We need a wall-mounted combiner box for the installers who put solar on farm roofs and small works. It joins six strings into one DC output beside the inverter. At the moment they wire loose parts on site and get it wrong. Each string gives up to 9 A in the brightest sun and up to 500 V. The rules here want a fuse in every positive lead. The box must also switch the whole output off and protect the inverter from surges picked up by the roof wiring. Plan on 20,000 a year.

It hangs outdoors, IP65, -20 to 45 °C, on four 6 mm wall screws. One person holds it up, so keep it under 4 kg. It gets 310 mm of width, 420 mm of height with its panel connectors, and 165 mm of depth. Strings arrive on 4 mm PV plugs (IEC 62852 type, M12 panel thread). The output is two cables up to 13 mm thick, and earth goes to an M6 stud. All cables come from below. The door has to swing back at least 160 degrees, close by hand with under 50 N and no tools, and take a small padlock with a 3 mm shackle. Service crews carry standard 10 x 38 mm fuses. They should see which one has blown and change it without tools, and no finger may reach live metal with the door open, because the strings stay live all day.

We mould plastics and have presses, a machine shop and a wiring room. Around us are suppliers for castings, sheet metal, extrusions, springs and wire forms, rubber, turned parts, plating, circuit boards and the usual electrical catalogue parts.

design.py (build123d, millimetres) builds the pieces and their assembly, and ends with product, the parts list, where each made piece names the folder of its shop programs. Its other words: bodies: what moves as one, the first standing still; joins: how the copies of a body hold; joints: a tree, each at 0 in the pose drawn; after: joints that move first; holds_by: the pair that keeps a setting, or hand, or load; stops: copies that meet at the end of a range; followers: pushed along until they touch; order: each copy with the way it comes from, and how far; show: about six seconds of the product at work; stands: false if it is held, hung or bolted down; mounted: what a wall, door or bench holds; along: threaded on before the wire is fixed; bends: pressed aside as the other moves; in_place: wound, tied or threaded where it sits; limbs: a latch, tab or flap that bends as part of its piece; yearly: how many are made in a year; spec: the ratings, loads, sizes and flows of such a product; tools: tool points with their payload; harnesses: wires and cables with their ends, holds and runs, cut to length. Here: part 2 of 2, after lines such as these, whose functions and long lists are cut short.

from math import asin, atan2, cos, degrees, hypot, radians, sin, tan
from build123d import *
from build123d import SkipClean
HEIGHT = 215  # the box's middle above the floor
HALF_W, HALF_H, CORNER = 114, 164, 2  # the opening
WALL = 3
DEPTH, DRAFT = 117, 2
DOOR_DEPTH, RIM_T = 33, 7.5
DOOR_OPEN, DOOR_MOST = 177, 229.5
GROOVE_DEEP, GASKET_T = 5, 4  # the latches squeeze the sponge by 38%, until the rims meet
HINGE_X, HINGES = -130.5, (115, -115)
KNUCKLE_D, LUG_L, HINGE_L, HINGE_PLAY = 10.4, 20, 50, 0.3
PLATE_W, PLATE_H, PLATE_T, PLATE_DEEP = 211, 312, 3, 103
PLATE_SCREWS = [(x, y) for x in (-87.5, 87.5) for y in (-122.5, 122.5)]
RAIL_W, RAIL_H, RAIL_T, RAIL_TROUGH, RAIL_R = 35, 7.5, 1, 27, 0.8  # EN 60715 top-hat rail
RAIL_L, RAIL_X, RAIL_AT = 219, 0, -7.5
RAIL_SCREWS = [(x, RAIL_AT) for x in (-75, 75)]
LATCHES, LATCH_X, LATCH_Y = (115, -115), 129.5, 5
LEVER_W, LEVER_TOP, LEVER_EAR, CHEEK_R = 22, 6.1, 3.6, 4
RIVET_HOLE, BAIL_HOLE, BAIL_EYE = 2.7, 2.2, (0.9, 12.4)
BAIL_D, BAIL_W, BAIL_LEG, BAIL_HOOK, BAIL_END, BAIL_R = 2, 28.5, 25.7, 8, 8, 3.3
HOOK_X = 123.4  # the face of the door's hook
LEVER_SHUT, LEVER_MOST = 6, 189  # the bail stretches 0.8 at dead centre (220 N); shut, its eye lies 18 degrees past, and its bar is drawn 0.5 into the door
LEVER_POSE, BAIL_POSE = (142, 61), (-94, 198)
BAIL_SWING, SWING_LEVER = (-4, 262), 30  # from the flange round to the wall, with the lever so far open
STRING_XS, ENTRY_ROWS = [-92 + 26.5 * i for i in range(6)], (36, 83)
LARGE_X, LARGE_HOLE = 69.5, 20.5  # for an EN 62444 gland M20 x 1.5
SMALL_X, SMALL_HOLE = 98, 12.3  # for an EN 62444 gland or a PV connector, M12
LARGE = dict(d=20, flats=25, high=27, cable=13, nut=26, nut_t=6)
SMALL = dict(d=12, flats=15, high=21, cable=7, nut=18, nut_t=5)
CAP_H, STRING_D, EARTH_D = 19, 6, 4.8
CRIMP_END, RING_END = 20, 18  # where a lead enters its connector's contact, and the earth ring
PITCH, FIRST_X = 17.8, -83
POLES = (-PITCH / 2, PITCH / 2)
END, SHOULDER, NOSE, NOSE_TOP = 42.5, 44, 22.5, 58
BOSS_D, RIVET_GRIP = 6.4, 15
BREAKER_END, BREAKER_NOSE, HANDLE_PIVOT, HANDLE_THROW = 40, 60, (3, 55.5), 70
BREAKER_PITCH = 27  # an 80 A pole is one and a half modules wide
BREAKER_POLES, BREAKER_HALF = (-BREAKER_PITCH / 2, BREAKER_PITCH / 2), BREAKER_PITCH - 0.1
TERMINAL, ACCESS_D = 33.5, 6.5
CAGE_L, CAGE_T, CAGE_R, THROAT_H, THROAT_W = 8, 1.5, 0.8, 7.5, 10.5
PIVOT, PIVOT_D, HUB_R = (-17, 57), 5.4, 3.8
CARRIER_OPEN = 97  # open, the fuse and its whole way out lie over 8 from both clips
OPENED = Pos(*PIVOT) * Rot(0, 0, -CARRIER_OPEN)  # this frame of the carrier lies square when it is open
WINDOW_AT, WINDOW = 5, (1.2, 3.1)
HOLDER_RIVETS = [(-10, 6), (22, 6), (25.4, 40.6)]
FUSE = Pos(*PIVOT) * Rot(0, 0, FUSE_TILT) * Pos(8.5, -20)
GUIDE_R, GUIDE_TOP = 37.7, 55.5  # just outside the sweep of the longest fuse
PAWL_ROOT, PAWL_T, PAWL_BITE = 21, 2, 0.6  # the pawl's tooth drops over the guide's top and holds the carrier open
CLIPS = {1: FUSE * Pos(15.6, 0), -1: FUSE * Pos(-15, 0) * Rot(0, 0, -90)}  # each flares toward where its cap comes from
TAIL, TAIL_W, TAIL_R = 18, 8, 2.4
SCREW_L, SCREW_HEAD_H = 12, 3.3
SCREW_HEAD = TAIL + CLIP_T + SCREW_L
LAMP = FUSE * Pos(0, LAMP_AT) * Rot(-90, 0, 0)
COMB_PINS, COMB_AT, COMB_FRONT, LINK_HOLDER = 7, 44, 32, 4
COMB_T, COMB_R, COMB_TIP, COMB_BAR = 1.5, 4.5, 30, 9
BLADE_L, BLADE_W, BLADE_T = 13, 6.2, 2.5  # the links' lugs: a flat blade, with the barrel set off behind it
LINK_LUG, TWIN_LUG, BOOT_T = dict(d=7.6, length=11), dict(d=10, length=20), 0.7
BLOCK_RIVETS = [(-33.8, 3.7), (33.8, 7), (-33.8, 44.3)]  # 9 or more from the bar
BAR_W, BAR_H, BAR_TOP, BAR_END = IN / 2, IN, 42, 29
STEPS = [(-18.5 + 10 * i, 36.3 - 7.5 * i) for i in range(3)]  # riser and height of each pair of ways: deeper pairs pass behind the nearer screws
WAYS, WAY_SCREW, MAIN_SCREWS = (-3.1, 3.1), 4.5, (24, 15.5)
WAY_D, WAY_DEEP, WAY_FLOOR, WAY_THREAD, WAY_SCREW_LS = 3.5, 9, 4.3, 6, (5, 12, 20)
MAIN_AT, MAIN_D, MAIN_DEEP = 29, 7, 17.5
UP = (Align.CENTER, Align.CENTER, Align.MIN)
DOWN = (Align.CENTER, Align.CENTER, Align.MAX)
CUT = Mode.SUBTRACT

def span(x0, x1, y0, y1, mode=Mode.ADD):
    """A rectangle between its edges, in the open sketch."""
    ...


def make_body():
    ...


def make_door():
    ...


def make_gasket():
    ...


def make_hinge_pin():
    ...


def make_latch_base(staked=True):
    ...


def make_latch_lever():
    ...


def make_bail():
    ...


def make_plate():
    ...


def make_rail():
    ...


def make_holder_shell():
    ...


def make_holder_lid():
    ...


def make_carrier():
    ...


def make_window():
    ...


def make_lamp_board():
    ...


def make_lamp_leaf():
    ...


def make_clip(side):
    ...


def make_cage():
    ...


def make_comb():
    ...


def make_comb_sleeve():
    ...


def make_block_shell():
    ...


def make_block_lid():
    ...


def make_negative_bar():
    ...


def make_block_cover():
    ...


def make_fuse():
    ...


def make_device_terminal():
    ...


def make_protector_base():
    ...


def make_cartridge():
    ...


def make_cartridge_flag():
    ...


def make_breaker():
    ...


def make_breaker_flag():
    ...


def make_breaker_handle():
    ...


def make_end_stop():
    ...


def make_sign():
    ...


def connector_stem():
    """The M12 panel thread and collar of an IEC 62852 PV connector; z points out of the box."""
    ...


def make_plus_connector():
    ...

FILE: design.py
def make_minus_connector():
    with BuildPart() as connector:
        add(connector_stem())
        with Locations((0, 0, 12)):
            Box(16.4, 4, 3, align=DOWN)
            Cylinder(9.2 / 2, 4.5, align=UP)
            Cylinder(4, 22.5, align=UP)
            with GridLocations(14.8, 1, 2, 1):  # latch arms
                Box(1.6, 4, 14, align=UP)
        with Locations((0, 0, 16)):
            Cylinder(2.1, 20, align=UP, mode=CUT)
    return connector.part


def make_connector_cap():
    with BuildPart() as cap:
        Cylinder(9.2, CAP_H - 4, align=UP)
        fillet(cap.edges().sort_by(Axis.Z)[-1], 2)
        with Locations((0, 0, 2)), PolarLocations(9.6, 12):
            Cylinder(1.2, CAP_H, align=UP, mode=CUT)
        with BuildSketch():
            RegularPolygon(6, 6, major_radius=False)
        extrude(amount=CAP_H)
        Cylinder(6, 12, align=UP, mode=CUT)
        Hole(STRING_D / 2 + 0.2)
    return cap.part


def hexagon(flats, low, high):
    with BuildPart() as nut:
        with BuildSketch(Plane.XY.offset(low)):
            RegularPolygon(flats / 2, 6, major_radius=False)
            Circle(0.56 * flats, mode=Mode.INTERSECT)
        extrude(amount=high - low)
    return nut.part


def make_gland(d, flats, high, cable, nut_t, **others):
    with BuildPart() as gland:
        with Locations((0, 0, 1)):
            Cylinder(0.47 * flats, high - 1, align=UP)
        fillet(gland.edges().sort_by(Axis.Z)[-1], 0.15 * flats)
        add([hexagon(flats, 1, 5), hexagon(flats, 8, 0.7 * high)])
        with Locations((0, 0, 1)):
            Cylinder(d / 2, 1 + WALL + nut_t, align=DOWN)
        Hole(cable / 2 + 0.5)
    return gland.part


def make_washer(d, across):
    with BuildPart() as washer:  # squeezed to 1
        Cylinder(across / 2, 1.2, align=UP)
        Hole(d / 2)
    return washer.part


def make_gland_seal(high, cable, bore=0, **others):
    with BuildPart() as seal:  # as the dome nut squeezes it; blind until a cable is led through
        with Locations((0, 0, high - 1)):
            Cylinder(cable / 2 + 0.5, 8, align=DOWN)
        if bore:
            Hole(bore / 2, high)
    return seal.part


def make_locknut(d, high, nut, nut_t, **others):
    with BuildPart() as locknut:
        add(hexagon(nut, -WALL - nut_t, -WALL))
        Cylinder(d / 2, high, mode=CUT)
        chamfer(locknut.faces().sort_by(Axis.Z)[0].edges(), 0.5)
    return locknut.part


def make_earth_ring():
    with BuildPart() as ring:  # bare tube lug for an M6 stud, its palm drawn on the wire's axis
        with BuildSketch(Plane.XZ):
            Circle(5)
            Polygon((-5, 0), (-5, -5), (-2.5, -10.5), (2.5, -10.5), (5, -5), (5, 0), align=None)
            Circle(6.4 / 2, mode=CUT)
        extrude(amount=1.7 / 2, both=True)
        with Locations((0, 0, -RING_END)):
            Cylinder(5.5 / 2, 8, align=UP)
    return ring.part


def make_lug(d, length):
    with BuildPart() as lug:  # x along the wire from the blade's root; the blade's front is y = 0
        with BuildSketch():
            span(-BLADE_L, 0.5, -BLADE_T, 0)
        extrude(amount=BLADE_W / 2, both=True)
        with Locations((0, -d / 2 - BOOT_T)):
            Cylinder(d / 2, length, rotation=(0, 90, 0), align=UP)
    return lug.part


def make_boot(d, length):
    with BuildPart() as boot:
        with Locations((0, -d / 2 - BOOT_T)):
            Cylinder(d / 2 + BOOT_T, length, rotation=(0, 90, 0), align=UP)
        add(make_lug(d, length), mode=CUT)
    return boot.part


def make_pan_screw(d, length, head_d, head_h):
    with BuildPart() as screw:
        Cylinder(head_d / 2, head_h, align=UP)
        fillet(screw.edges().sort_by(Axis.Z)[-1], 0.55 * head_h)
        Cylinder(d / 2, length, align=DOWN)
        with Locations((0, 0, head_h)), PolarLocations(0, 2, angular_range=180):
            Box(0.55 * head_d, 1, head_h, mode=CUT)
    return screw.part


def make_set_screw(d, length):
    with BuildPart() as screw:
        Cylinder(d / 2, length, align=DOWN)
        with BuildSketch():
            RegularPolygon(d / 4, 6, major_radius=False)
        extrude(amount=-d / 2, mode=CUT)
    return screw.part


def make_rivet(d, grip):
    with BuildPart() as rivet:
        Cylinder(0.875 * d, 0.6 * d, align=UP)
        fillet(rivet.edges().sort_by(Axis.Z)[-1], 0.55 * d)
        mirror(about=Plane.XY.offset(-grip / 2))
        Cylinder(d / 2, grip, align=DOWN)
    return rivet.part


def make_insert():
    with BuildPart() as insert:
        Cylinder(2.5, 5, align=DOWN)
        Hole(2)
    return insert.part


# Places
def entry(x, y):
    """On the floor's outer face, z outward."""
    return Pos(x, y, HEIGHT - HALF_H - WALL + y * tan(radians(DRAFT))) * Rot(180 + DRAFT, 0, 0)


def module(i):
    """On the rail's face, i poles right of the first fuse holder."""
    return Plane((FIRST_X + i * PITCH, PLATE_DEEP - RAIL_H, HEIGHT + RAIL_AT), x_dir=(0, 0, 1), z_dir=(1, 0, 0)).location


def at(place, *point):
    return [round(v, 3) for v in (place * Pos(*point)).position]


def way(place, *direction):
    return [round(v, 4) for v in (place * Pos(*direction)).position - place.position]


BOX = Pos(0, 0, HEIGHT) * Rot(90, 0, 0)
DOOR = BOX * Pos(HINGE_X, 0) * Rot(0, -DOOR_OPEN, 0) * Pos(-HINGE_X, 0)
PINS = [Pos(HINGE_X, y + side * HINGE_L / 2) * Rot(-90 * side, 0, 0) for y, side in zip(HINGES, (1, -1))]
BASES = [Pos(LATCH_X, LATCH_Y, HEIGHT + z) for z in LATCHES]
LEVERS = [base * Rot(0, 0, -pose) for base, pose in zip(BASES, LEVER_POSE)]
BAILS = [Pos(*at(lever, *BAIL_EYE)) * Rot(0, 0, pose) for lever, pose in zip(LEVERS, BAIL_POSE)]
CONNECTORS = [entry(x, y) for y in ENTRY_ROWS for x in STRING_XS]
LARGE_GLANDS, SMALL_GLANDS = ([entry(x, y) for y in ENTRY_ROWS] for x in (LARGE_X, SMALL_X))
RING = SMALL_GLANDS[1] * Pos(0, 0, 45.5)
BLOCK, HOLDERS, PROTECTOR, BREAKER = module(-1), [module(i) for i in range(6)], module(6.5), module(7.5 + BREAKER_PITCH / PITCH)
OUTWARD = Rot(-90, 0, 0)
BREAKER_TERMINALS = [(side, z) for side in (1, -1) for z in BREAKER_POLES]
PROTECTOR_TERMINALS = [(1, POLES[0]), (1, POLES[1]), (-1, POLES[1])]
STRING_CORE, LINK_CORE = 3.2, 6.2  # the ferrules' diameters
CLAMPS = [(holder, side, STRING_CORE if side < 0 else COMB_T + BLADE_T * (i == LINK_HOLDER)) for i, holder in enumerate(HOLDERS) for side in (1, -1)]
LINK_LUGS = [HOLDERS[LINK_HOLDER] * Pos(END, TAIL - COMB_T), BREAKER * Pos(BREAKER_END, TAIL, BREAKER_POLES[0])]
TWIN = BREAKER * Pos(BREAKER_END, TAIL, BREAKER_POLES[1])
WAY_SCREWS = [[BLOCK * Pos(x + WAY_SCREW, y + 0.6 + length, z) * OUTWARD for z in WAYS] for (x, y), length in zip(STEPS, WAY_SCREW_LS)]

if __name__ == "__main__":
    pin, latch_base, lever, bail = make_hinge_pin(), make_latch_base(), make_latch_lever(), make_bail()
    shell, lid, carrier, window, cage = make_holder_shell(), make_holder_lid(), make_carrier(), make_window(), make_cage()
    upper_clip, lower_clip, fuse, lamp_board, lamp_leaf = make_clip(1), make_clip(-1), make_fuse(), make_lamp_board(), make_lamp_leaf()
    cartridge, cartridge_flag, breaker_flag, terminal = make_cartridge(), make_cartridge_flag(), make_breaker_flag(), make_device_terminal()
    plus, minus, cap, panel_seal = make_plus_connector(), make_minus_connector(), make_connector_cap(), make_washer(12, 16)
    plate_screw, rail_screw, terminal_screw = make_pan_screw(4, 8, 8, 3.1), make_pan_screw(4.2, 9.5, 8, 3.5), make_pan_screw(5, SCREW_L, CAGE_L, SCREW_HEAD_H)
    case_rivet, latch_rivet, insert, main_screw = make_rivet(2, RIVET_GRIP), make_rivet(2.5, LEVER_W), make_insert(), make_set_screw(6, 10)
    way_screw, middle_way_screw, long_way_screw = (make_set_screw(4, length) for length in WAY_SCREW_LS)
    assembly = Compound(children=[
        BOX * make_body(),  # Body-1
        DOOR * make_door(),  # Door-1
        DOOR * Pos(0, 0, GROOVE_DEEP - GASKET_T) * make_gasket(),  # Gasket-1
        DOOR * Pos(0, 0, DOOR_DEPTH - WALL) * make_sign(),  # Sign-1
        *[DOOR * place * pin for place in PINS],  # Hinge pin
        *[place * latch_base for place in BASES],  # Latch base
        *[place * lever for place in LEVERS],  # Latch lever
        *[place * bail for place in BAILS],  # Bail
        *[place * Pos(0, 0, LEVER_W / 2) * latch_rivet for place in LEVERS],  # Latch rivet
        *[BOX * Pos(x, y, -PLATE_DEEP - PLATE_T) * insert for x, y in PLATE_SCREWS],  # Insert
        BOX * Pos(0, 0, -PLATE_DEEP) * make_plate(),  # Mounting plate-1
        *[BOX * Pos(x, y, -PLATE_DEEP) * plate_screw for x, y in PLATE_SCREWS],  # Plate screw
        BOX * Pos(RAIL_X, RAIL_AT, -PLATE_DEEP) * make_rail(),  # Rail-1
        *[BOX * Pos(x, y, RAIL_T - PLATE_DEEP) * rail_screw for x, y in RAIL_SCREWS],  # Rail screw
        BLOCK * make_block_shell(),  # Block shell-1
        BLOCK * make_block_lid(),  # Block lid-1
        BLOCK * make_negative_bar(),  # Negative bar-1
        BLOCK * make_block_cover(),  # Block cover-1
        *[BLOCK * Pos(x, y, RIVET_GRIP / 2) * case_rivet for x, y in BLOCK_RIVETS],  # Block rivet
        *[place * way_screw for place in WAY_SCREWS[0]],  # Way screw
        *[place * middle_way_screw for place in WAY_SCREWS[1]],  # Middle way screw
        *[place * long_way_screw for place in WAY_SCREWS[2]],  # Long way screw
        *[BLOCK * Pos(x, MAIN_AT - MAIN_D / 2 + LINK_CORE + 10) * OUTWARD * main_screw for x in MAIN_SCREWS],  # Main screw
        *[place * shell for place in HOLDERS],  # Holder shell
        *[place * lid for place in HOLDERS],  # Holder lid
        *[place * carrier for place in HOLDERS],  # Fuse carrier
        *[place * Pos(WINDOW_AT, 0) * Rot(0, 90, 0) * window for place in HOLDERS],  # Window
        *[place * LAMP * lamp_board for place in HOLDERS],  # Lamp board
        *[place * FUSE * Rot(0, turn, 0) * lamp_leaf for place in HOLDERS for turn in (0, 180)],  # Lamp leaf
        *[place * FUSE * fuse for place in HOLDERS],  # Fuse
        *[place * CLIPS[1] * upper_clip for place in HOLDERS],  # Upper clip
        *[place * CLIPS[-1] * lower_clip for place in HOLDERS],  # Lower clip
        *[place * Pos(side * TERMINAL, TAIL - grip - CAGE_T) * cage for place, side, grip in CLAMPS],  # Terminal cage
        *[place * Pos(side * TERMINAL, SCREW_HEAD) * OUTWARD * terminal_screw for place, side, grip in CLAMPS],  # Terminal screw
        *[place * Pos(x, y, RIVET_GRIP / 2) * case_rivet for place in HOLDERS for x, y in [PIVOT, *HOLDER_RIVETS]],  # Holder rivet
        HOLDERS[0] * make_comb(),  # Comb busbar-1
        HOLDERS[0] * make_comb_sleeve(),  # Comb sleeve-1
        PROTECTOR * make_protector_base(),  # Protector base-1
        *[PROTECTOR * Pos(0, 0, z) * cartridge for z in POLES],  # Protector cartridge
        *[PROTECTOR * Pos(0, 0, z) * cartridge_flag for z in POLES],  # Protector flag
        *[PROTECTOR * Pos(side * TERMINAL, TAIL, z) * OUTWARD * terminal for side, z in PROTECTOR_TERMINALS],  # Protector terminal
        BREAKER * make_breaker(),  # Breaker-1
        BREAKER * Pos(*HANDLE_PIVOT) * Rot(0, 0, HANDLE_THROW / 2) * make_breaker_handle(),  # Breaker handle-1
        *[BREAKER * Pos(0, 0, z) * breaker_flag for z in BREAKER_POLES],  # Breaker flag
        *[BREAKER * Pos(side * TERMINAL, TAIL, z) * OUTWARD * terminal for side, z in BREAKER_TERMINALS],  # Breaker terminal
        *[place * make_lug(**LINK_LUG) for place in LINK_LUGS],  # Link lug
        *[place * make_boot(**LINK_LUG) for place in LINK_LUGS],  # Link boot
        TWIN * make_lug(**TWIN_LUG),  # Twin lug-1
        TWIN * make_boot(**TWIN_LUG),  # Twin boot-1
        BREAKER * Pos(0, 0, BREAKER_HALF) * make_end_stop(),  # End stop-1
        *[place * plus for place in CONNECTORS[:6]],  # Plus connector
        *[place * minus for place in CONNECTORS[6:]],  # Minus connector
        *[place * panel_seal for place in CONNECTORS],  # Connector seal
        *[place * Pos(0, 0, -WALL) * Rot(180, 0, 0) * cap for place in CONNECTORS],  # Connector cap
        *[place * make_gland(**LARGE) for place in LARGE_GLANDS],  # Large gland
        *[place * make_washer(LARGE["d"], LARGE["flats"]) for place in LARGE_GLANDS],  # Large gland washer
        *[place * make_gland_seal(**LARGE) for place in LARGE_GLANDS],  # Large gland plug
        *[place * make_locknut(**LARGE) for place in LARGE_GLANDS],  # Large locknut
        *[place * make_gland(**SMALL) for place in SMALL_GLANDS],  # Small gland
        *[place * make_washer(SMALL["d"], SMALL["flats"]) for place in SMALL_GLANDS],  # Small gland washer
        SMALL_GLANDS[0] * make_gland_seal(**SMALL),  # Small gland plug-1
        SMALL_GLANDS[1] * make_gland_seal(**SMALL, bore=EARTH_D),  # Small gland insert-1
        *[place * make_locknut(**SMALL) for place in SMALL_GLANDS],  # Small locknut
        RING * make_earth_ring(),  # Earth ring-1
    ])


def copies(name, count, first=1):
    return [f"{name}-{i}" for i in range(first, first + count)]


def put(names, towards, travel=30):
    return {"put": [names] if isinstance(names, str) else names, "from": towards, "travel": travel}


def made(folder, material, finish, **more):
    return {"folder": folder, "material": material, "finish": finish, **more}


def bought(name, material, finish, grams, **more):
    return {"bought": name, "material": material, "finish": finish, "grams": grams, **more}


def thread(male, d, start, end):
    return [{"male": male, "d": d, "pitch": 1.5, "from": [0, 0, start], "to": [0, 0, end]}]


def clamp_end(copy, place, side, deep, z=0):
    """A ferrule in a device's upper (1) or lower (-1) mouth."""
    return {"on": copy, "by": "ferrule", "at": at(place, side * (TERMINAL + CAGE_L / 2 + 1), TAIL - deep, z), "out": way(place, side, 0, 0)}


def lug_end(copy, place, d, length):
    return {"on": copy, "by": "lead", "at": at(place, length, -d / 2 - BOOT_T), "out": ABOVE}  # crimped


def run(first, length, points, *rest):
    """A wire that is led through points about the box's middle."""
    return [first, length, *[[x, y, z + HEIGHT] for x, y, z in points], *rest]


def lead(name, first, second, points, length, **conductor):
    return {"name": name, "after": "Earth ring-1", "ends": {"a": first, "b": second}, "runs": [run("a", length, points, "b")], **conductor}


def string_lead(pole, i, end, points, length):
    place, net, colour = (CONNECTORS[i], f"PV{i + 1}+", "red") if pole == "Plus" else (CONNECTORS[i + 6], "DC-", "black")
    contact = {"on": f"{pole} connector-{i + 1}", "by": "lead", "at": at(place, 0, 0, -CRIMP_END), "out": way(place, 0, 0, -1)}  # crimped to a contact that clicks in
    return lead(f"{pole} lead {i + 1}", end, contact, points, length,
                cables=[{"kind": f"1x4 {colour} PV cable", "d": STRING_D, "from": "a", "to": "b", "cores": [[net, "1", "1", colour, AMPS / 6]]}])


def latched(angle):
    """Both latches with their levers at this angle and their bails in the door's hooks."""
    eye = Vector(BAIL_EYE).rotate(Axis.Z, -angle)
    swing = degrees(atan2(BAIL_HOOK, BAIL_LEG) - asin((LATCH_X + eye.X - HOOK_X + BAIL_D / 2 + 0.3) / hypot(BAIL_LEG, BAIL_HOOK)))
    return {name: value for i in (0, 1) for name, value in
            ((f"lever {i + 1}", LEVER_POSE[i] - angle), (f"bail {i + 1}", swing - BAIL_POSE[i] - LEVER_POSE[i] + angle))}


VOLTS, AMPS = 550, 63
LEFT, RIGHT, FRONT, BACK, ABOVE, BELOW = [-1, 0, 0], [1, 0, 0], [0, -1, 0], [0, 1, 0], [0, 0, 1], [0, 0, -1]
OUTSIDE, INSIDE = way(CONNECTORS[0], 0, 0, 1), way(CONNECTORS[0], 0, 0, -1)
FUSE_WAY = way(HOLDERS[0] * FUSE, 1, 0, 0)
GREY, PALE, WHITE = "#d2d4cf plastic", "#dbe5e2 plastic", "#ecebe6 plastic"
SPD, MCB = "surge protector type 2 2-pole 600 V DC 40 kA", "circuit breaker 2-pole C80 550 V DC 6 kA"
PV_PLUG = "PV panel connector M12, 4 mm contact, 1000 V 30 A, IP67"
M20, M12 = "cable gland M20 x 1.5, thread 10 long, nylon, IP68", "cable gland M12 x 1.5, thread 9 long, nylon, IP68"
LUG_16, LUG_25 = (f"crimp lug {size} mm2 with offset flat blade and insulating sleeve" for size in (16, 25))
SIX, TWO = range(1, 7), (1, 2)
PLUS_BELLIES, PLUS_LENGTH = (-64, -43, -21, 0, 21, 42), 118
MINUS_LENGTHS = (121, 135, 163, 163, 190, 224)
MINUS_WAYS = [(0, 0), (1, 0), (2, 0), (0, 1), (1, 1), (2, 1)]
MINUS_PATHS = [[(-102, 62, -75), (-95, 74, -110)], [(-102, 70, -72), (-82, 79, -108)], [(-101, 80, -70), (-85, 88, -98), (-55, 88, -118)],
               [(-93, 64, -66), (-72, 79, -88), (-35, 82, -109)], [(-88, 78, -68), (-60, 88, -88), (-10, 86, -109)], [(-88, 87, -66), (-50, 95, -88), (15, 90, -109)]]

product = {
    "name": "Six-string PV combiner box",
    "yearly": 20000,
    "pieces": {
        "Body": made("body", "PC-ABS V0", GREY),
        "Door": made("door", "PC-ABS V0", GREY),
        "Gasket": made("gasket", "foam", "#3c3a3d rubber"),  # closed-cell EPDM sponge cord
        "Hinge pin": made("hinge_pin", "stainless steel 304", "stainless steel"),
        "Latch base": made("latch_base", "PC-ABS V0", GREY, set=True),
        "Latch lever": made("latch_lever", "stainless steel 304", "stainless steel"),
        "Bail": made("bail", "stainless spring steel 301", "stainless steel", flexible=True),
        "Mounting plate": made("plate", "ABS V0", "#b4b7b0 plastic"),
        "Rail": made("rail", "steel DC01", "#c2b052 zinc"),
        "Block shell": made("block_shell", "PA6 V0", "#33454f plastic"),
        "Block lid": made("block_lid", "PA6 V0", "#33454f plastic"),
        "Negative bar": made("negative_bar", "brass C360", "tin"),
        "Block cover": made("block_cover", "PC V0", "clear #0a55b4 plastic"),
        "Holder shell": made("holder_shell", "PA6 V0", PALE),
        "Holder lid": made("holder_lid", "PA6 V0", PALE),
        "Fuse carrier": made("carrier", "PA6 V0", PALE),
        "Window": made("window", "PC V0", "clear #a81c22 plastic"),
        "Lamp board": made("lamp_board", "FR4", "green"),
        "Lamp leaf": made("lamp_leaf", "phosphor bronze", "tin", flexible=True),
        "Upper clip": made("upper_clip", "phosphor bronze", "silver", flexible=True),
        "Lower clip": made("lower_clip", "phosphor bronze", "silver", flexible=True),
        "Terminal cage": made("cage", "steel DC01", "zinc steel"),
        "Comb busbar": made("comb", "copper ETP", "tin"),
        "Comb sleeve": made("comb_sleeve", "PC-ABS V0", "#dcdde3 plastic", flexible=True),
        "Latch rivet": {"bought": "RIVET 2.5x22", "material": "stainless steel 304", "finish": "stainless steel"},  # semi-tubular, set without pinching the base
        "Insert": {"bought": "INSERT M4x5"},
        "Plate screw": {"bought": "ISO7045 M4x8", "finish": "nickel"},
        "Rail screw": {"bought": "TAPPING 4.2x9.5"},
        "Block rivet": {"bought": "RIVET 2x15", "finish": "brass"},
        "Holder rivet": {"bought": "RIVET 2x15", "finish": "brass"},
        "Way screw": {"bought": "ISO4026 M4x5"},
        "Middle way screw": {"bought": "ISO4026 M4x12"},
        "Long way screw": {"bought": "ISO4026 M4x20"},
        "Main screw": {"bought": "ISO4026 M6x10"},
        "Terminal screw": bought("terminal screw M5x12, cross-recessed head 8, class 8.8", "steel", "zinc steel", 2.7,
                                 threads=[{"male": True, "d": 5, "pitch": 0.8, "from": [0, 0, 0], "to": [0, 0, -SCREW_L]}]),
        "Link lug": bought(LUG_16, "copper, tinned", "tin", 5),
        "Link boot": bought(LUG_16, "PVC", "#d8282a plastic", 0.3),
        "Twin lug": bought(LUG_25, "copper, tinned", "tin", 9),
        "Twin boot": bought(LUG_25, "PVC", "black plastic", 0.6),  # it covers the whole barrel
        "Fuse": bought("gPV fuse 10x38, 15 A, 1000 V DC, 20 kA", "ceramic with copper caps", "nickel", 9),
        "Protector base": bought(SPD, "PA6-GF30 V0", WHITE, 90),
        "Protector cartridge": bought(SPD, "PA6-GF30 V0", WHITE, 55),
        "Protector flag": bought(SPD, "PC", "#35b060 plastic", 0.03),
        "Protector terminal": bought(SPD, "brass", "nickel", 8),
        "Breaker": bought(MCB, "PA6-GF30 V0", "#d6d6d4 plastic", 505),
        "Breaker handle": bought(MCB, "PA6-GF30 V0", "#0a74dc plastic", 5),
        "Breaker flag": bought(MCB, "PC", "#0c8060 plastic", 0.01),
        "Breaker terminal": bought(MCB, "steel", "blackened steel", 8),
        "End stop": bought("clip-on end stop for 35 mm rail, 5 wide", "PA6", "#77797a plastic", 6),
        "Plus connector": bought(PV_PLUG, "PC", "black plastic", 9, threads=thread(True, 12, 0, -13)),
        "Minus connector": bought(PV_PLUG, "PC", "black plastic", 8, threads=thread(True, 12, 0, -13)),
        "Connector seal": bought(PV_PLUG, "silicone", "black rubber", 0.1),
        "Connector cap": bought(PV_PLUG, "PC", "black plastic", 3, threads=thread(False, 12, 0, 12)),
        "Large gland": bought(M20, "PA6", WHITE, 10, threads=thread(True, 20, 1, -WALL - LARGE["nut_t"])),
        "Large gland washer": bought(M20, "rubber EPDM", "black rubber", 0.2),
        "Large gland plug": bought(M20, "rubber EPDM", "black rubber", 2),
        "Large locknut": bought(M20, "PA6", WHITE, 2, threads=thread(False, 20, -WALL, -WALL - LARGE["nut_t"])),
        "Small gland": bought(M12, "PA6", WHITE, 3.5, threads=thread(True, 12, 1, -WALL - SMALL["nut_t"])),
        "Small gland washer": bought(M12, "rubber EPDM", "black rubber", 0.1),
        "Small gland plug": bought(M12, "rubber EPDM", "black rubber", 0.6),
        "Small gland insert": bought(M12, "rubber EPDM", "black rubber", 0.5),
        "Small locknut": bought(M12, "PA6", WHITE, 1, threads=thread(False, 12, -WALL, -WALL - SMALL["nut_t"])),
        "Earth ring": bought("crimp ring terminal M6, 4-6 mm2", "copper, tinned", "tin", 2.1),
        "Sign": bought("printed self-adhesive sign 120 x 80 x 0.25", "PC", "#f2c21a plastic", 2.9),
    },
    "bodies": {
        "box": ["Body-1"],  # terminal screws turn and lift their cages, and the protector's cartridges pull out
        "door": ["Door-1", "Gasket-1", "Sign-1", *copies("Hinge pin", 2)],
        **{f"lever {i}": [f"Latch lever-{i}", f"Latch rivet-{i}"] for i in TWO},
        **{f"bail {i}": [f"Bail-{i}"] for i in TWO},
        **{f"carrier {i}": [f"Fuse carrier-{i}", f"Window-{i}", f"Lamp board-{i}", *copies("Lamp leaf", 2, 2 * i - 1), f"Fuse-{i}"]
           for i in SIX},  # the fuse slides out of the open carrier
        "handle": ["Breaker handle-1"],
    },
    "joins": [
        ["Gasket-1", "Door-1", "press"],
        ["Sign-1", "Door-1", "glue"],
        *[[f"Hinge pin-{i}", "Door-1", "press"] for i in TWO],
        *[[f"Latch base-{i}", "Body-1", join] for i in TWO for join in ("press", "stake")],
        *[[f"Window-{i}", f"Fuse carrier-{i}", "press"] for i in SIX],
        *[[f"Lamp board-{i}", f"Fuse carrier-{i}", "glue"] for i in SIX],
        *[[leaf, f"Lamp board-{i}", "solder"] for i in SIX for leaf in copies("Lamp leaf", 2, 2 * i - 1)],
        *[[f"Fuse-{i}", f"Fuse carrier-{i}", "snap"] for i in SIX],
        *[[copy, "Body-1", "press"] for copy in copies("Insert", 4)],  # knurled and melted in
        *[[copy, "Rail-1", "snap"] for copy in ["Block shell-1", "Block lid-1", *copies("Holder shell", 6), *copies("Holder lid", 6), "Protector base-1", "Breaker-1", "End stop-1"]],
        ["Block cover-1", "Block shell-1", "snap"],
        ["Block cover-1", "Block lid-1", "snap"],
        ["Comb sleeve-1", "Comb busbar-1", "clamp"],
    ],
    "joints": [
        {"name": "door", "type": "hinge", "on": "box", "moves": "door", "at": [HINGE_X, 0, HEIGHT], "axis": ABOVE,
         "range": [DOOR_OPEN - DOOR_MOST, DOOR_OPEN], "after": {"bail 1": 130}, "holds_by": "hand"},  # shut, the bails hold it
        # open, a lever swings freely; shut, its bail draws it past dead centre onto the base
        *[{"name": f"lever {i}", "type": "hinge", "on": "box", "moves": f"lever {i}", "at": at(BASES[i - 1], 0, 0), "axis": ABOVE,
           "range": [pose - LEVER_MOST, pose - LEVER_SHUT], "after": {f"bail {i}": 100 - pose - BAIL_POSE[i - 1]}, "holds_by": "hand"} for i, pose in zip(TWO, LEVER_POSE)],
        *[{"name": f"bail {i}", "type": "hinge", "on": f"lever {i}", "moves": f"bail {i}", "at": at(BAILS[i - 1], 0, 0), "axis": ABOVE,
           "range": [end - pose - BAIL_POSE[i - 1] for end in BAIL_SWING], "after": {f"lever {i}": pose - SWING_LEVER}, "holds_by": "hand"}
          for i, pose in zip(TWO, LEVER_POSE)],
        *[{"name": f"carrier {i}", "type": "hinge", "on": "box", "moves": f"carrier {i}", "at": at(HOLDERS[i - 1], *PIVOT), "axis": RIGHT,
           "range": [0, CARRIER_OPEN], "holds_by": [f"Upper clip-{i}", f"Fuse-{i}"]} for i in SIX],  # open, its pawl holds it
        {"name": "breaker", "type": "hinge", "on": "box", "moves": "handle", "at": at(BREAKER, *HANDLE_PIVOT), "axis": LEFT,
         "range": [0, HANDLE_THROW], "holds_by": ["Breaker-1", "Breaker handle-1"]},
    ],
    "stops": [
        {"joint": "door", "at": DOOR_OPEN, "between": ["Door-1", "Body-1"]},
        *[{"joint": f"lever {i}", "at": pose - LEVER_SHUT, "between": [f"Latch lever-{i}", f"Latch base-{i}"]} for i, pose in zip(TWO, LEVER_POSE)],
        *[{"joint": f"carrier {i}", "at": angle, "between": [f"Fuse carrier-{i}", f"Holder shell-{i}"]} for i in SIX for angle in (0, CARRIER_OPEN)],
    ],
    "limbs": [{"name": f"pawl {i}", "of": f"Fuse carrier-{i}", "box": [[-24, 17, -4], [-8, 22.8, 4]],
               "at": at(HOLDERS[i - 1] * OPENED * Rot(0, 0, PAWL_ROOT), GUIDE_R - 1, 0), "axis": LEFT, "range": [0, 5]} for i in SIX],
    "followers": [{"joint": f"pawl {i}", "between": [f"pawl {i}", f"Holder shell-{i}"], "toward": -1} for i in SIX],
    "bends": [*[[f"{end} clip-{i}", f"Fuse-{i}"] for i in SIX for end in ("Upper", "Lower")], *[[f"Bail-{i}", "Door-1"] for i in TWO]],
    "order": [
        {"put": ["Body-1"]},
        put(copies("Insert", 4), FRONT, 120),
        *[step for i in TWO for step in (
            put(f"Latch base-{i}", BACK, 20), put(f"Latch lever-{i}", way(LEVERS[i - 1], 0, 1, 0)), put(f"Latch rivet-{i}", ABOVE),
            {"put": [f"Bail-{i}"], "in_place": "opened"})],
        {"group": "panel", "steps": [
            {"put": ["Mounting plate-1"]},
            put("Rail-1", FRONT),
            put(copies("Rail screw", 2), FRONT),
            {"group": "block", "steps": [
                {"put": ["Negative bar-1"]}, put([copy for name in ("Way screw", "Middle way screw", "Long way screw", "Main screw") for copy in copies(name, 2)], FRONT),
                put("Block shell-1", RIGHT), put("Block lid-1", LEFT), put(copies("Block rivet", 3), RIGHT)]},
            put("@block", FRONT),
            *[step for i in SIX for step in (
                {"group": f"holder {i}", "steps": [
                    {"put": [f"Holder shell-{i}"]},
                    *[step for end, n, side in (("Upper", 2 * i - 1, ABOVE), ("Lower", 2 * i, BELOW)) for step in (
                        {"group": f"terminal {n}", "steps": [{"put": [f"{end} clip-{i}"]}, put(f"Terminal cage-{n}", side), put(f"Terminal screw-{n}", FRONT)]},
                        put(f"@terminal {n}", LEFT))],
                    {"group": f"carrier {i}", "steps": [
                        {"put": [f"Fuse carrier-{i}"]},
                        {"group": f"lamp {i}", "steps": [{"put": [f"Lamp board-{i}"]}, put(copies("Lamp leaf", 2, 2 * i - 1), way(HOLDERS[0] * LAMP, 0, 0, -1))]},
                        put(f"@lamp {i}", RIGHT), put(f"Window-{i}", FRONT), put(f"Fuse-{i}", FUSE_WAY, 50)]},
                    put(f"@carrier {i}", LEFT), put(f"Holder lid-{i}", LEFT), put(copies("Holder rivet", 4, 4 * i - 3), RIGHT)]},
                put(f"@holder {i}", FRONT, 80))],
            put(["Protector base-1", *copies("Protector terminal", 3)], FRONT, 80),
            put(copies("Protector cartridge", 2) + copies("Protector flag", 2), FRONT, 60),
            put(["Breaker-1", "Breaker handle-1", *copies("Breaker flag", 2), *copies("Breaker terminal", 4)], FRONT, 80),
            put("End stop-1", RIGHT),
            {"group": "comb", "steps": [{"put": ["Comb busbar-1"]}, put("Comb sleeve-1", RIGHT, 125)]},
            put("@comb", ABOVE),
            *[put([f"Link lug-{i}", f"Link boot-{i}"], ABOVE) for i in TWO],  # the lugs come crimped to their links
            put(["Twin lug-1", "Twin boot-1"], ABOVE)]},
        put("@panel", FRONT, 130),
        put(copies("Plate screw", 4), FRONT, 120),
        put(copies("Connector seal", 12) + copies("Large gland washer", 2) + copies("Small gland washer", 2), OUTSIDE),
        put(copies("Plus connector", 6) + copies("Minus connector", 6) + copies("Large gland", 2) + copies("Small gland", 2), OUTSIDE),
        put(copies("Connector cap", 12) + copies("Large locknut", 2) + copies("Small locknut", 2), INSIDE),
        put([*copies("Large gland plug", 2), "Small gland plug-1", "Small gland insert-1"], OUTSIDE),
        put("Earth ring-1", RIGHT),  # comes crimped to its lead, which is threaded in through the gland
        put("Block cover-1", FRONT, 60),
        {"group": "door", "steps": [{"put": ["Door-1"]}, put("Gasket-1", way(DOOR, 0, 0, -1)), put("Sign-1", way(DOOR, 0, 0, -1))]},
        put("@door", FRONT, 40),
        put("Hinge pin-1", ABOVE, 50),
        put("Hinge pin-2", BELOW, 50),
    ],
    "harnesses": [
        *[string_lead("Minus", i, {"on": "Negative bar-1", "by": "ferrule", "out": BELOW,
                                   "at": at(BLOCK, *STEPS[step], WAYS[side])}, MINUS_PATHS[i], MINUS_LENGTHS[i])
          for i, (step, side) in sorted(enumerate(MINUS_WAYS), key=lambda item: -item[1][0])],  # deepest first
        *[string_lead("Plus", i, clamp_end(f"Lower clip-{i + 1}", HOLDERS[i], -1, STRING_CORE / 2), [(x, 59, -92 - 2 * i)], PLUS_LENGTH)
          for i, x in enumerate(PLUS_BELLIES)],
        lead("Plus link", *[lug_end(f"Link lug-{i}", LINK_LUGS[i - 1], **LINK_LUG) for i in TWO], [(-2, 84, 72), (26, 84, 88), (54, 81, 72)], 125,
             wires=[["DC+", "a.1", "b.1", "16 mm2 silicone red", AMPS]]),
        {"name": "Minus links", "after": "Earth ring-1",
         "ends": {"bar": {"on": "Negative bar-1", "by": "ferrule", "at": at(BLOCK, BAR_END, MAIN_AT), "out": ABOVE},
                  "breaker": lug_end("Twin lug-1", TWIN, **TWIN_LUG),
                  "protector": clamp_end("Protector terminal-2", PROTECTOR, 1, 2.5, POLES[1])},
         "runs": [run("bar", 284, [(-84, 72, 78), (-60, 77, 101), (-28, 80, 117), (7, 80, 122), (39, 80, 115), (67, 80, 95), (83, 79, 74)], "breaker"),
                  {"via": run("breaker", 99, [(89, 87, 64), (78, 91, 73), (63, 93, 76), (49, 92, 72), (42, 88, 63), (41, 83, 52)], "protector"), "dressed": True}],
         "wires": [["DC-", "bar.1", "breaker.1", "16 mm2 silicone black", AMPS], ["DC-", "breaker.1", "protector.1", "6 mm2 silicone black"]]},
        {"name": "Earth lead", "after": "Earth ring-1",
         "ends": {"protector": clamp_end("Protector terminal-3", PROTECTOR, -1, 2.5, POLES[1]),
                  "ring": {"on": "Earth ring-1", "by": "lead", "at": at(RING, 0, 0, -RING_END), "out": INSIDE}},  # crimped
         "holds": {"gland": {"by": "Small gland insert-1", "at": at(SMALL_GLANDS[1], 0, 0, 16), "along": OUTSIDE}},
         "runs": [run("protector", 150, [(50, 80, -65), (81, 80, -98), (94, 81, -125), (SMALL_X, 83, -155)], "gland", 11.5, "ring")],
         "wires": [["PE", "protector.1", "ring.1", "6 mm2 yellow"]]},
    ],
    "show": [
        {"move": {"carrier 3": CARRIER_OPEN}, "seconds": 0.7},
        {"move": {"carrier 3": 0}, "seconds": 0.7},
        {"move": {"breaker": HANDLE_THROW, "bail 1": 130, "bail 2": -130}, "seconds": 0.8},
        {"move": {"door": DOOR_OPEN}, "seconds": 1.8},
        {"move": latched(100), "seconds": 0.8},
        *[{"move": latched(angle), "seconds": 0.3, "steady": True} for angle in (75, 55, 30, LEVER_SHUT)],
    ],
    "stands": False,
    "mounted": ["Body-1"],  # on four wall plates, which are packed loose with the padlock and count in the grams
    "spec": {
        "volts": VOLTS, "amps": AMPS, "hz": 0, "ka": 6, "bil_kv": 6, "watts_lost": 30, "cooling": "AN", "ip": "IP65", "grams": 3500,
        "swap": {"pull": way(HOLDERS[0] * FUSE * Rot(0, 0, CARRIER_OPEN), 1, 0, 0), "grip": "Fuse-1", "release": "carrier 1", "live": False, "tools": False},  # breaker off; the strings stay live in daylight
        "mates": [
            ["Rail-1", "DIN rail"], ["Holder shell-1", "DIN foot"], ["Block shell-1", "DIN foot"], ["Breaker-1", "DIN foot"],
            ["Comb busbar-1", "comb"], ["Fuse-1", "fuse 10x38"], ["Upper clip-1", "holder 10x38", at(HOLDERS[0] * FUSE, 0, 0), FUSE_WAY],
            ["Plus connector-1", "PV male"], ["Minus connector-1", "PV female"],
            ["Body-1", "gland hole M20", at(LARGE_GLANDS[0], 0, 0), OUTSIDE], ["Body-1", "gland hole M12", at(SMALL_GLANDS[0], 0, 0), OUTSIDE],
        ],
    },
}
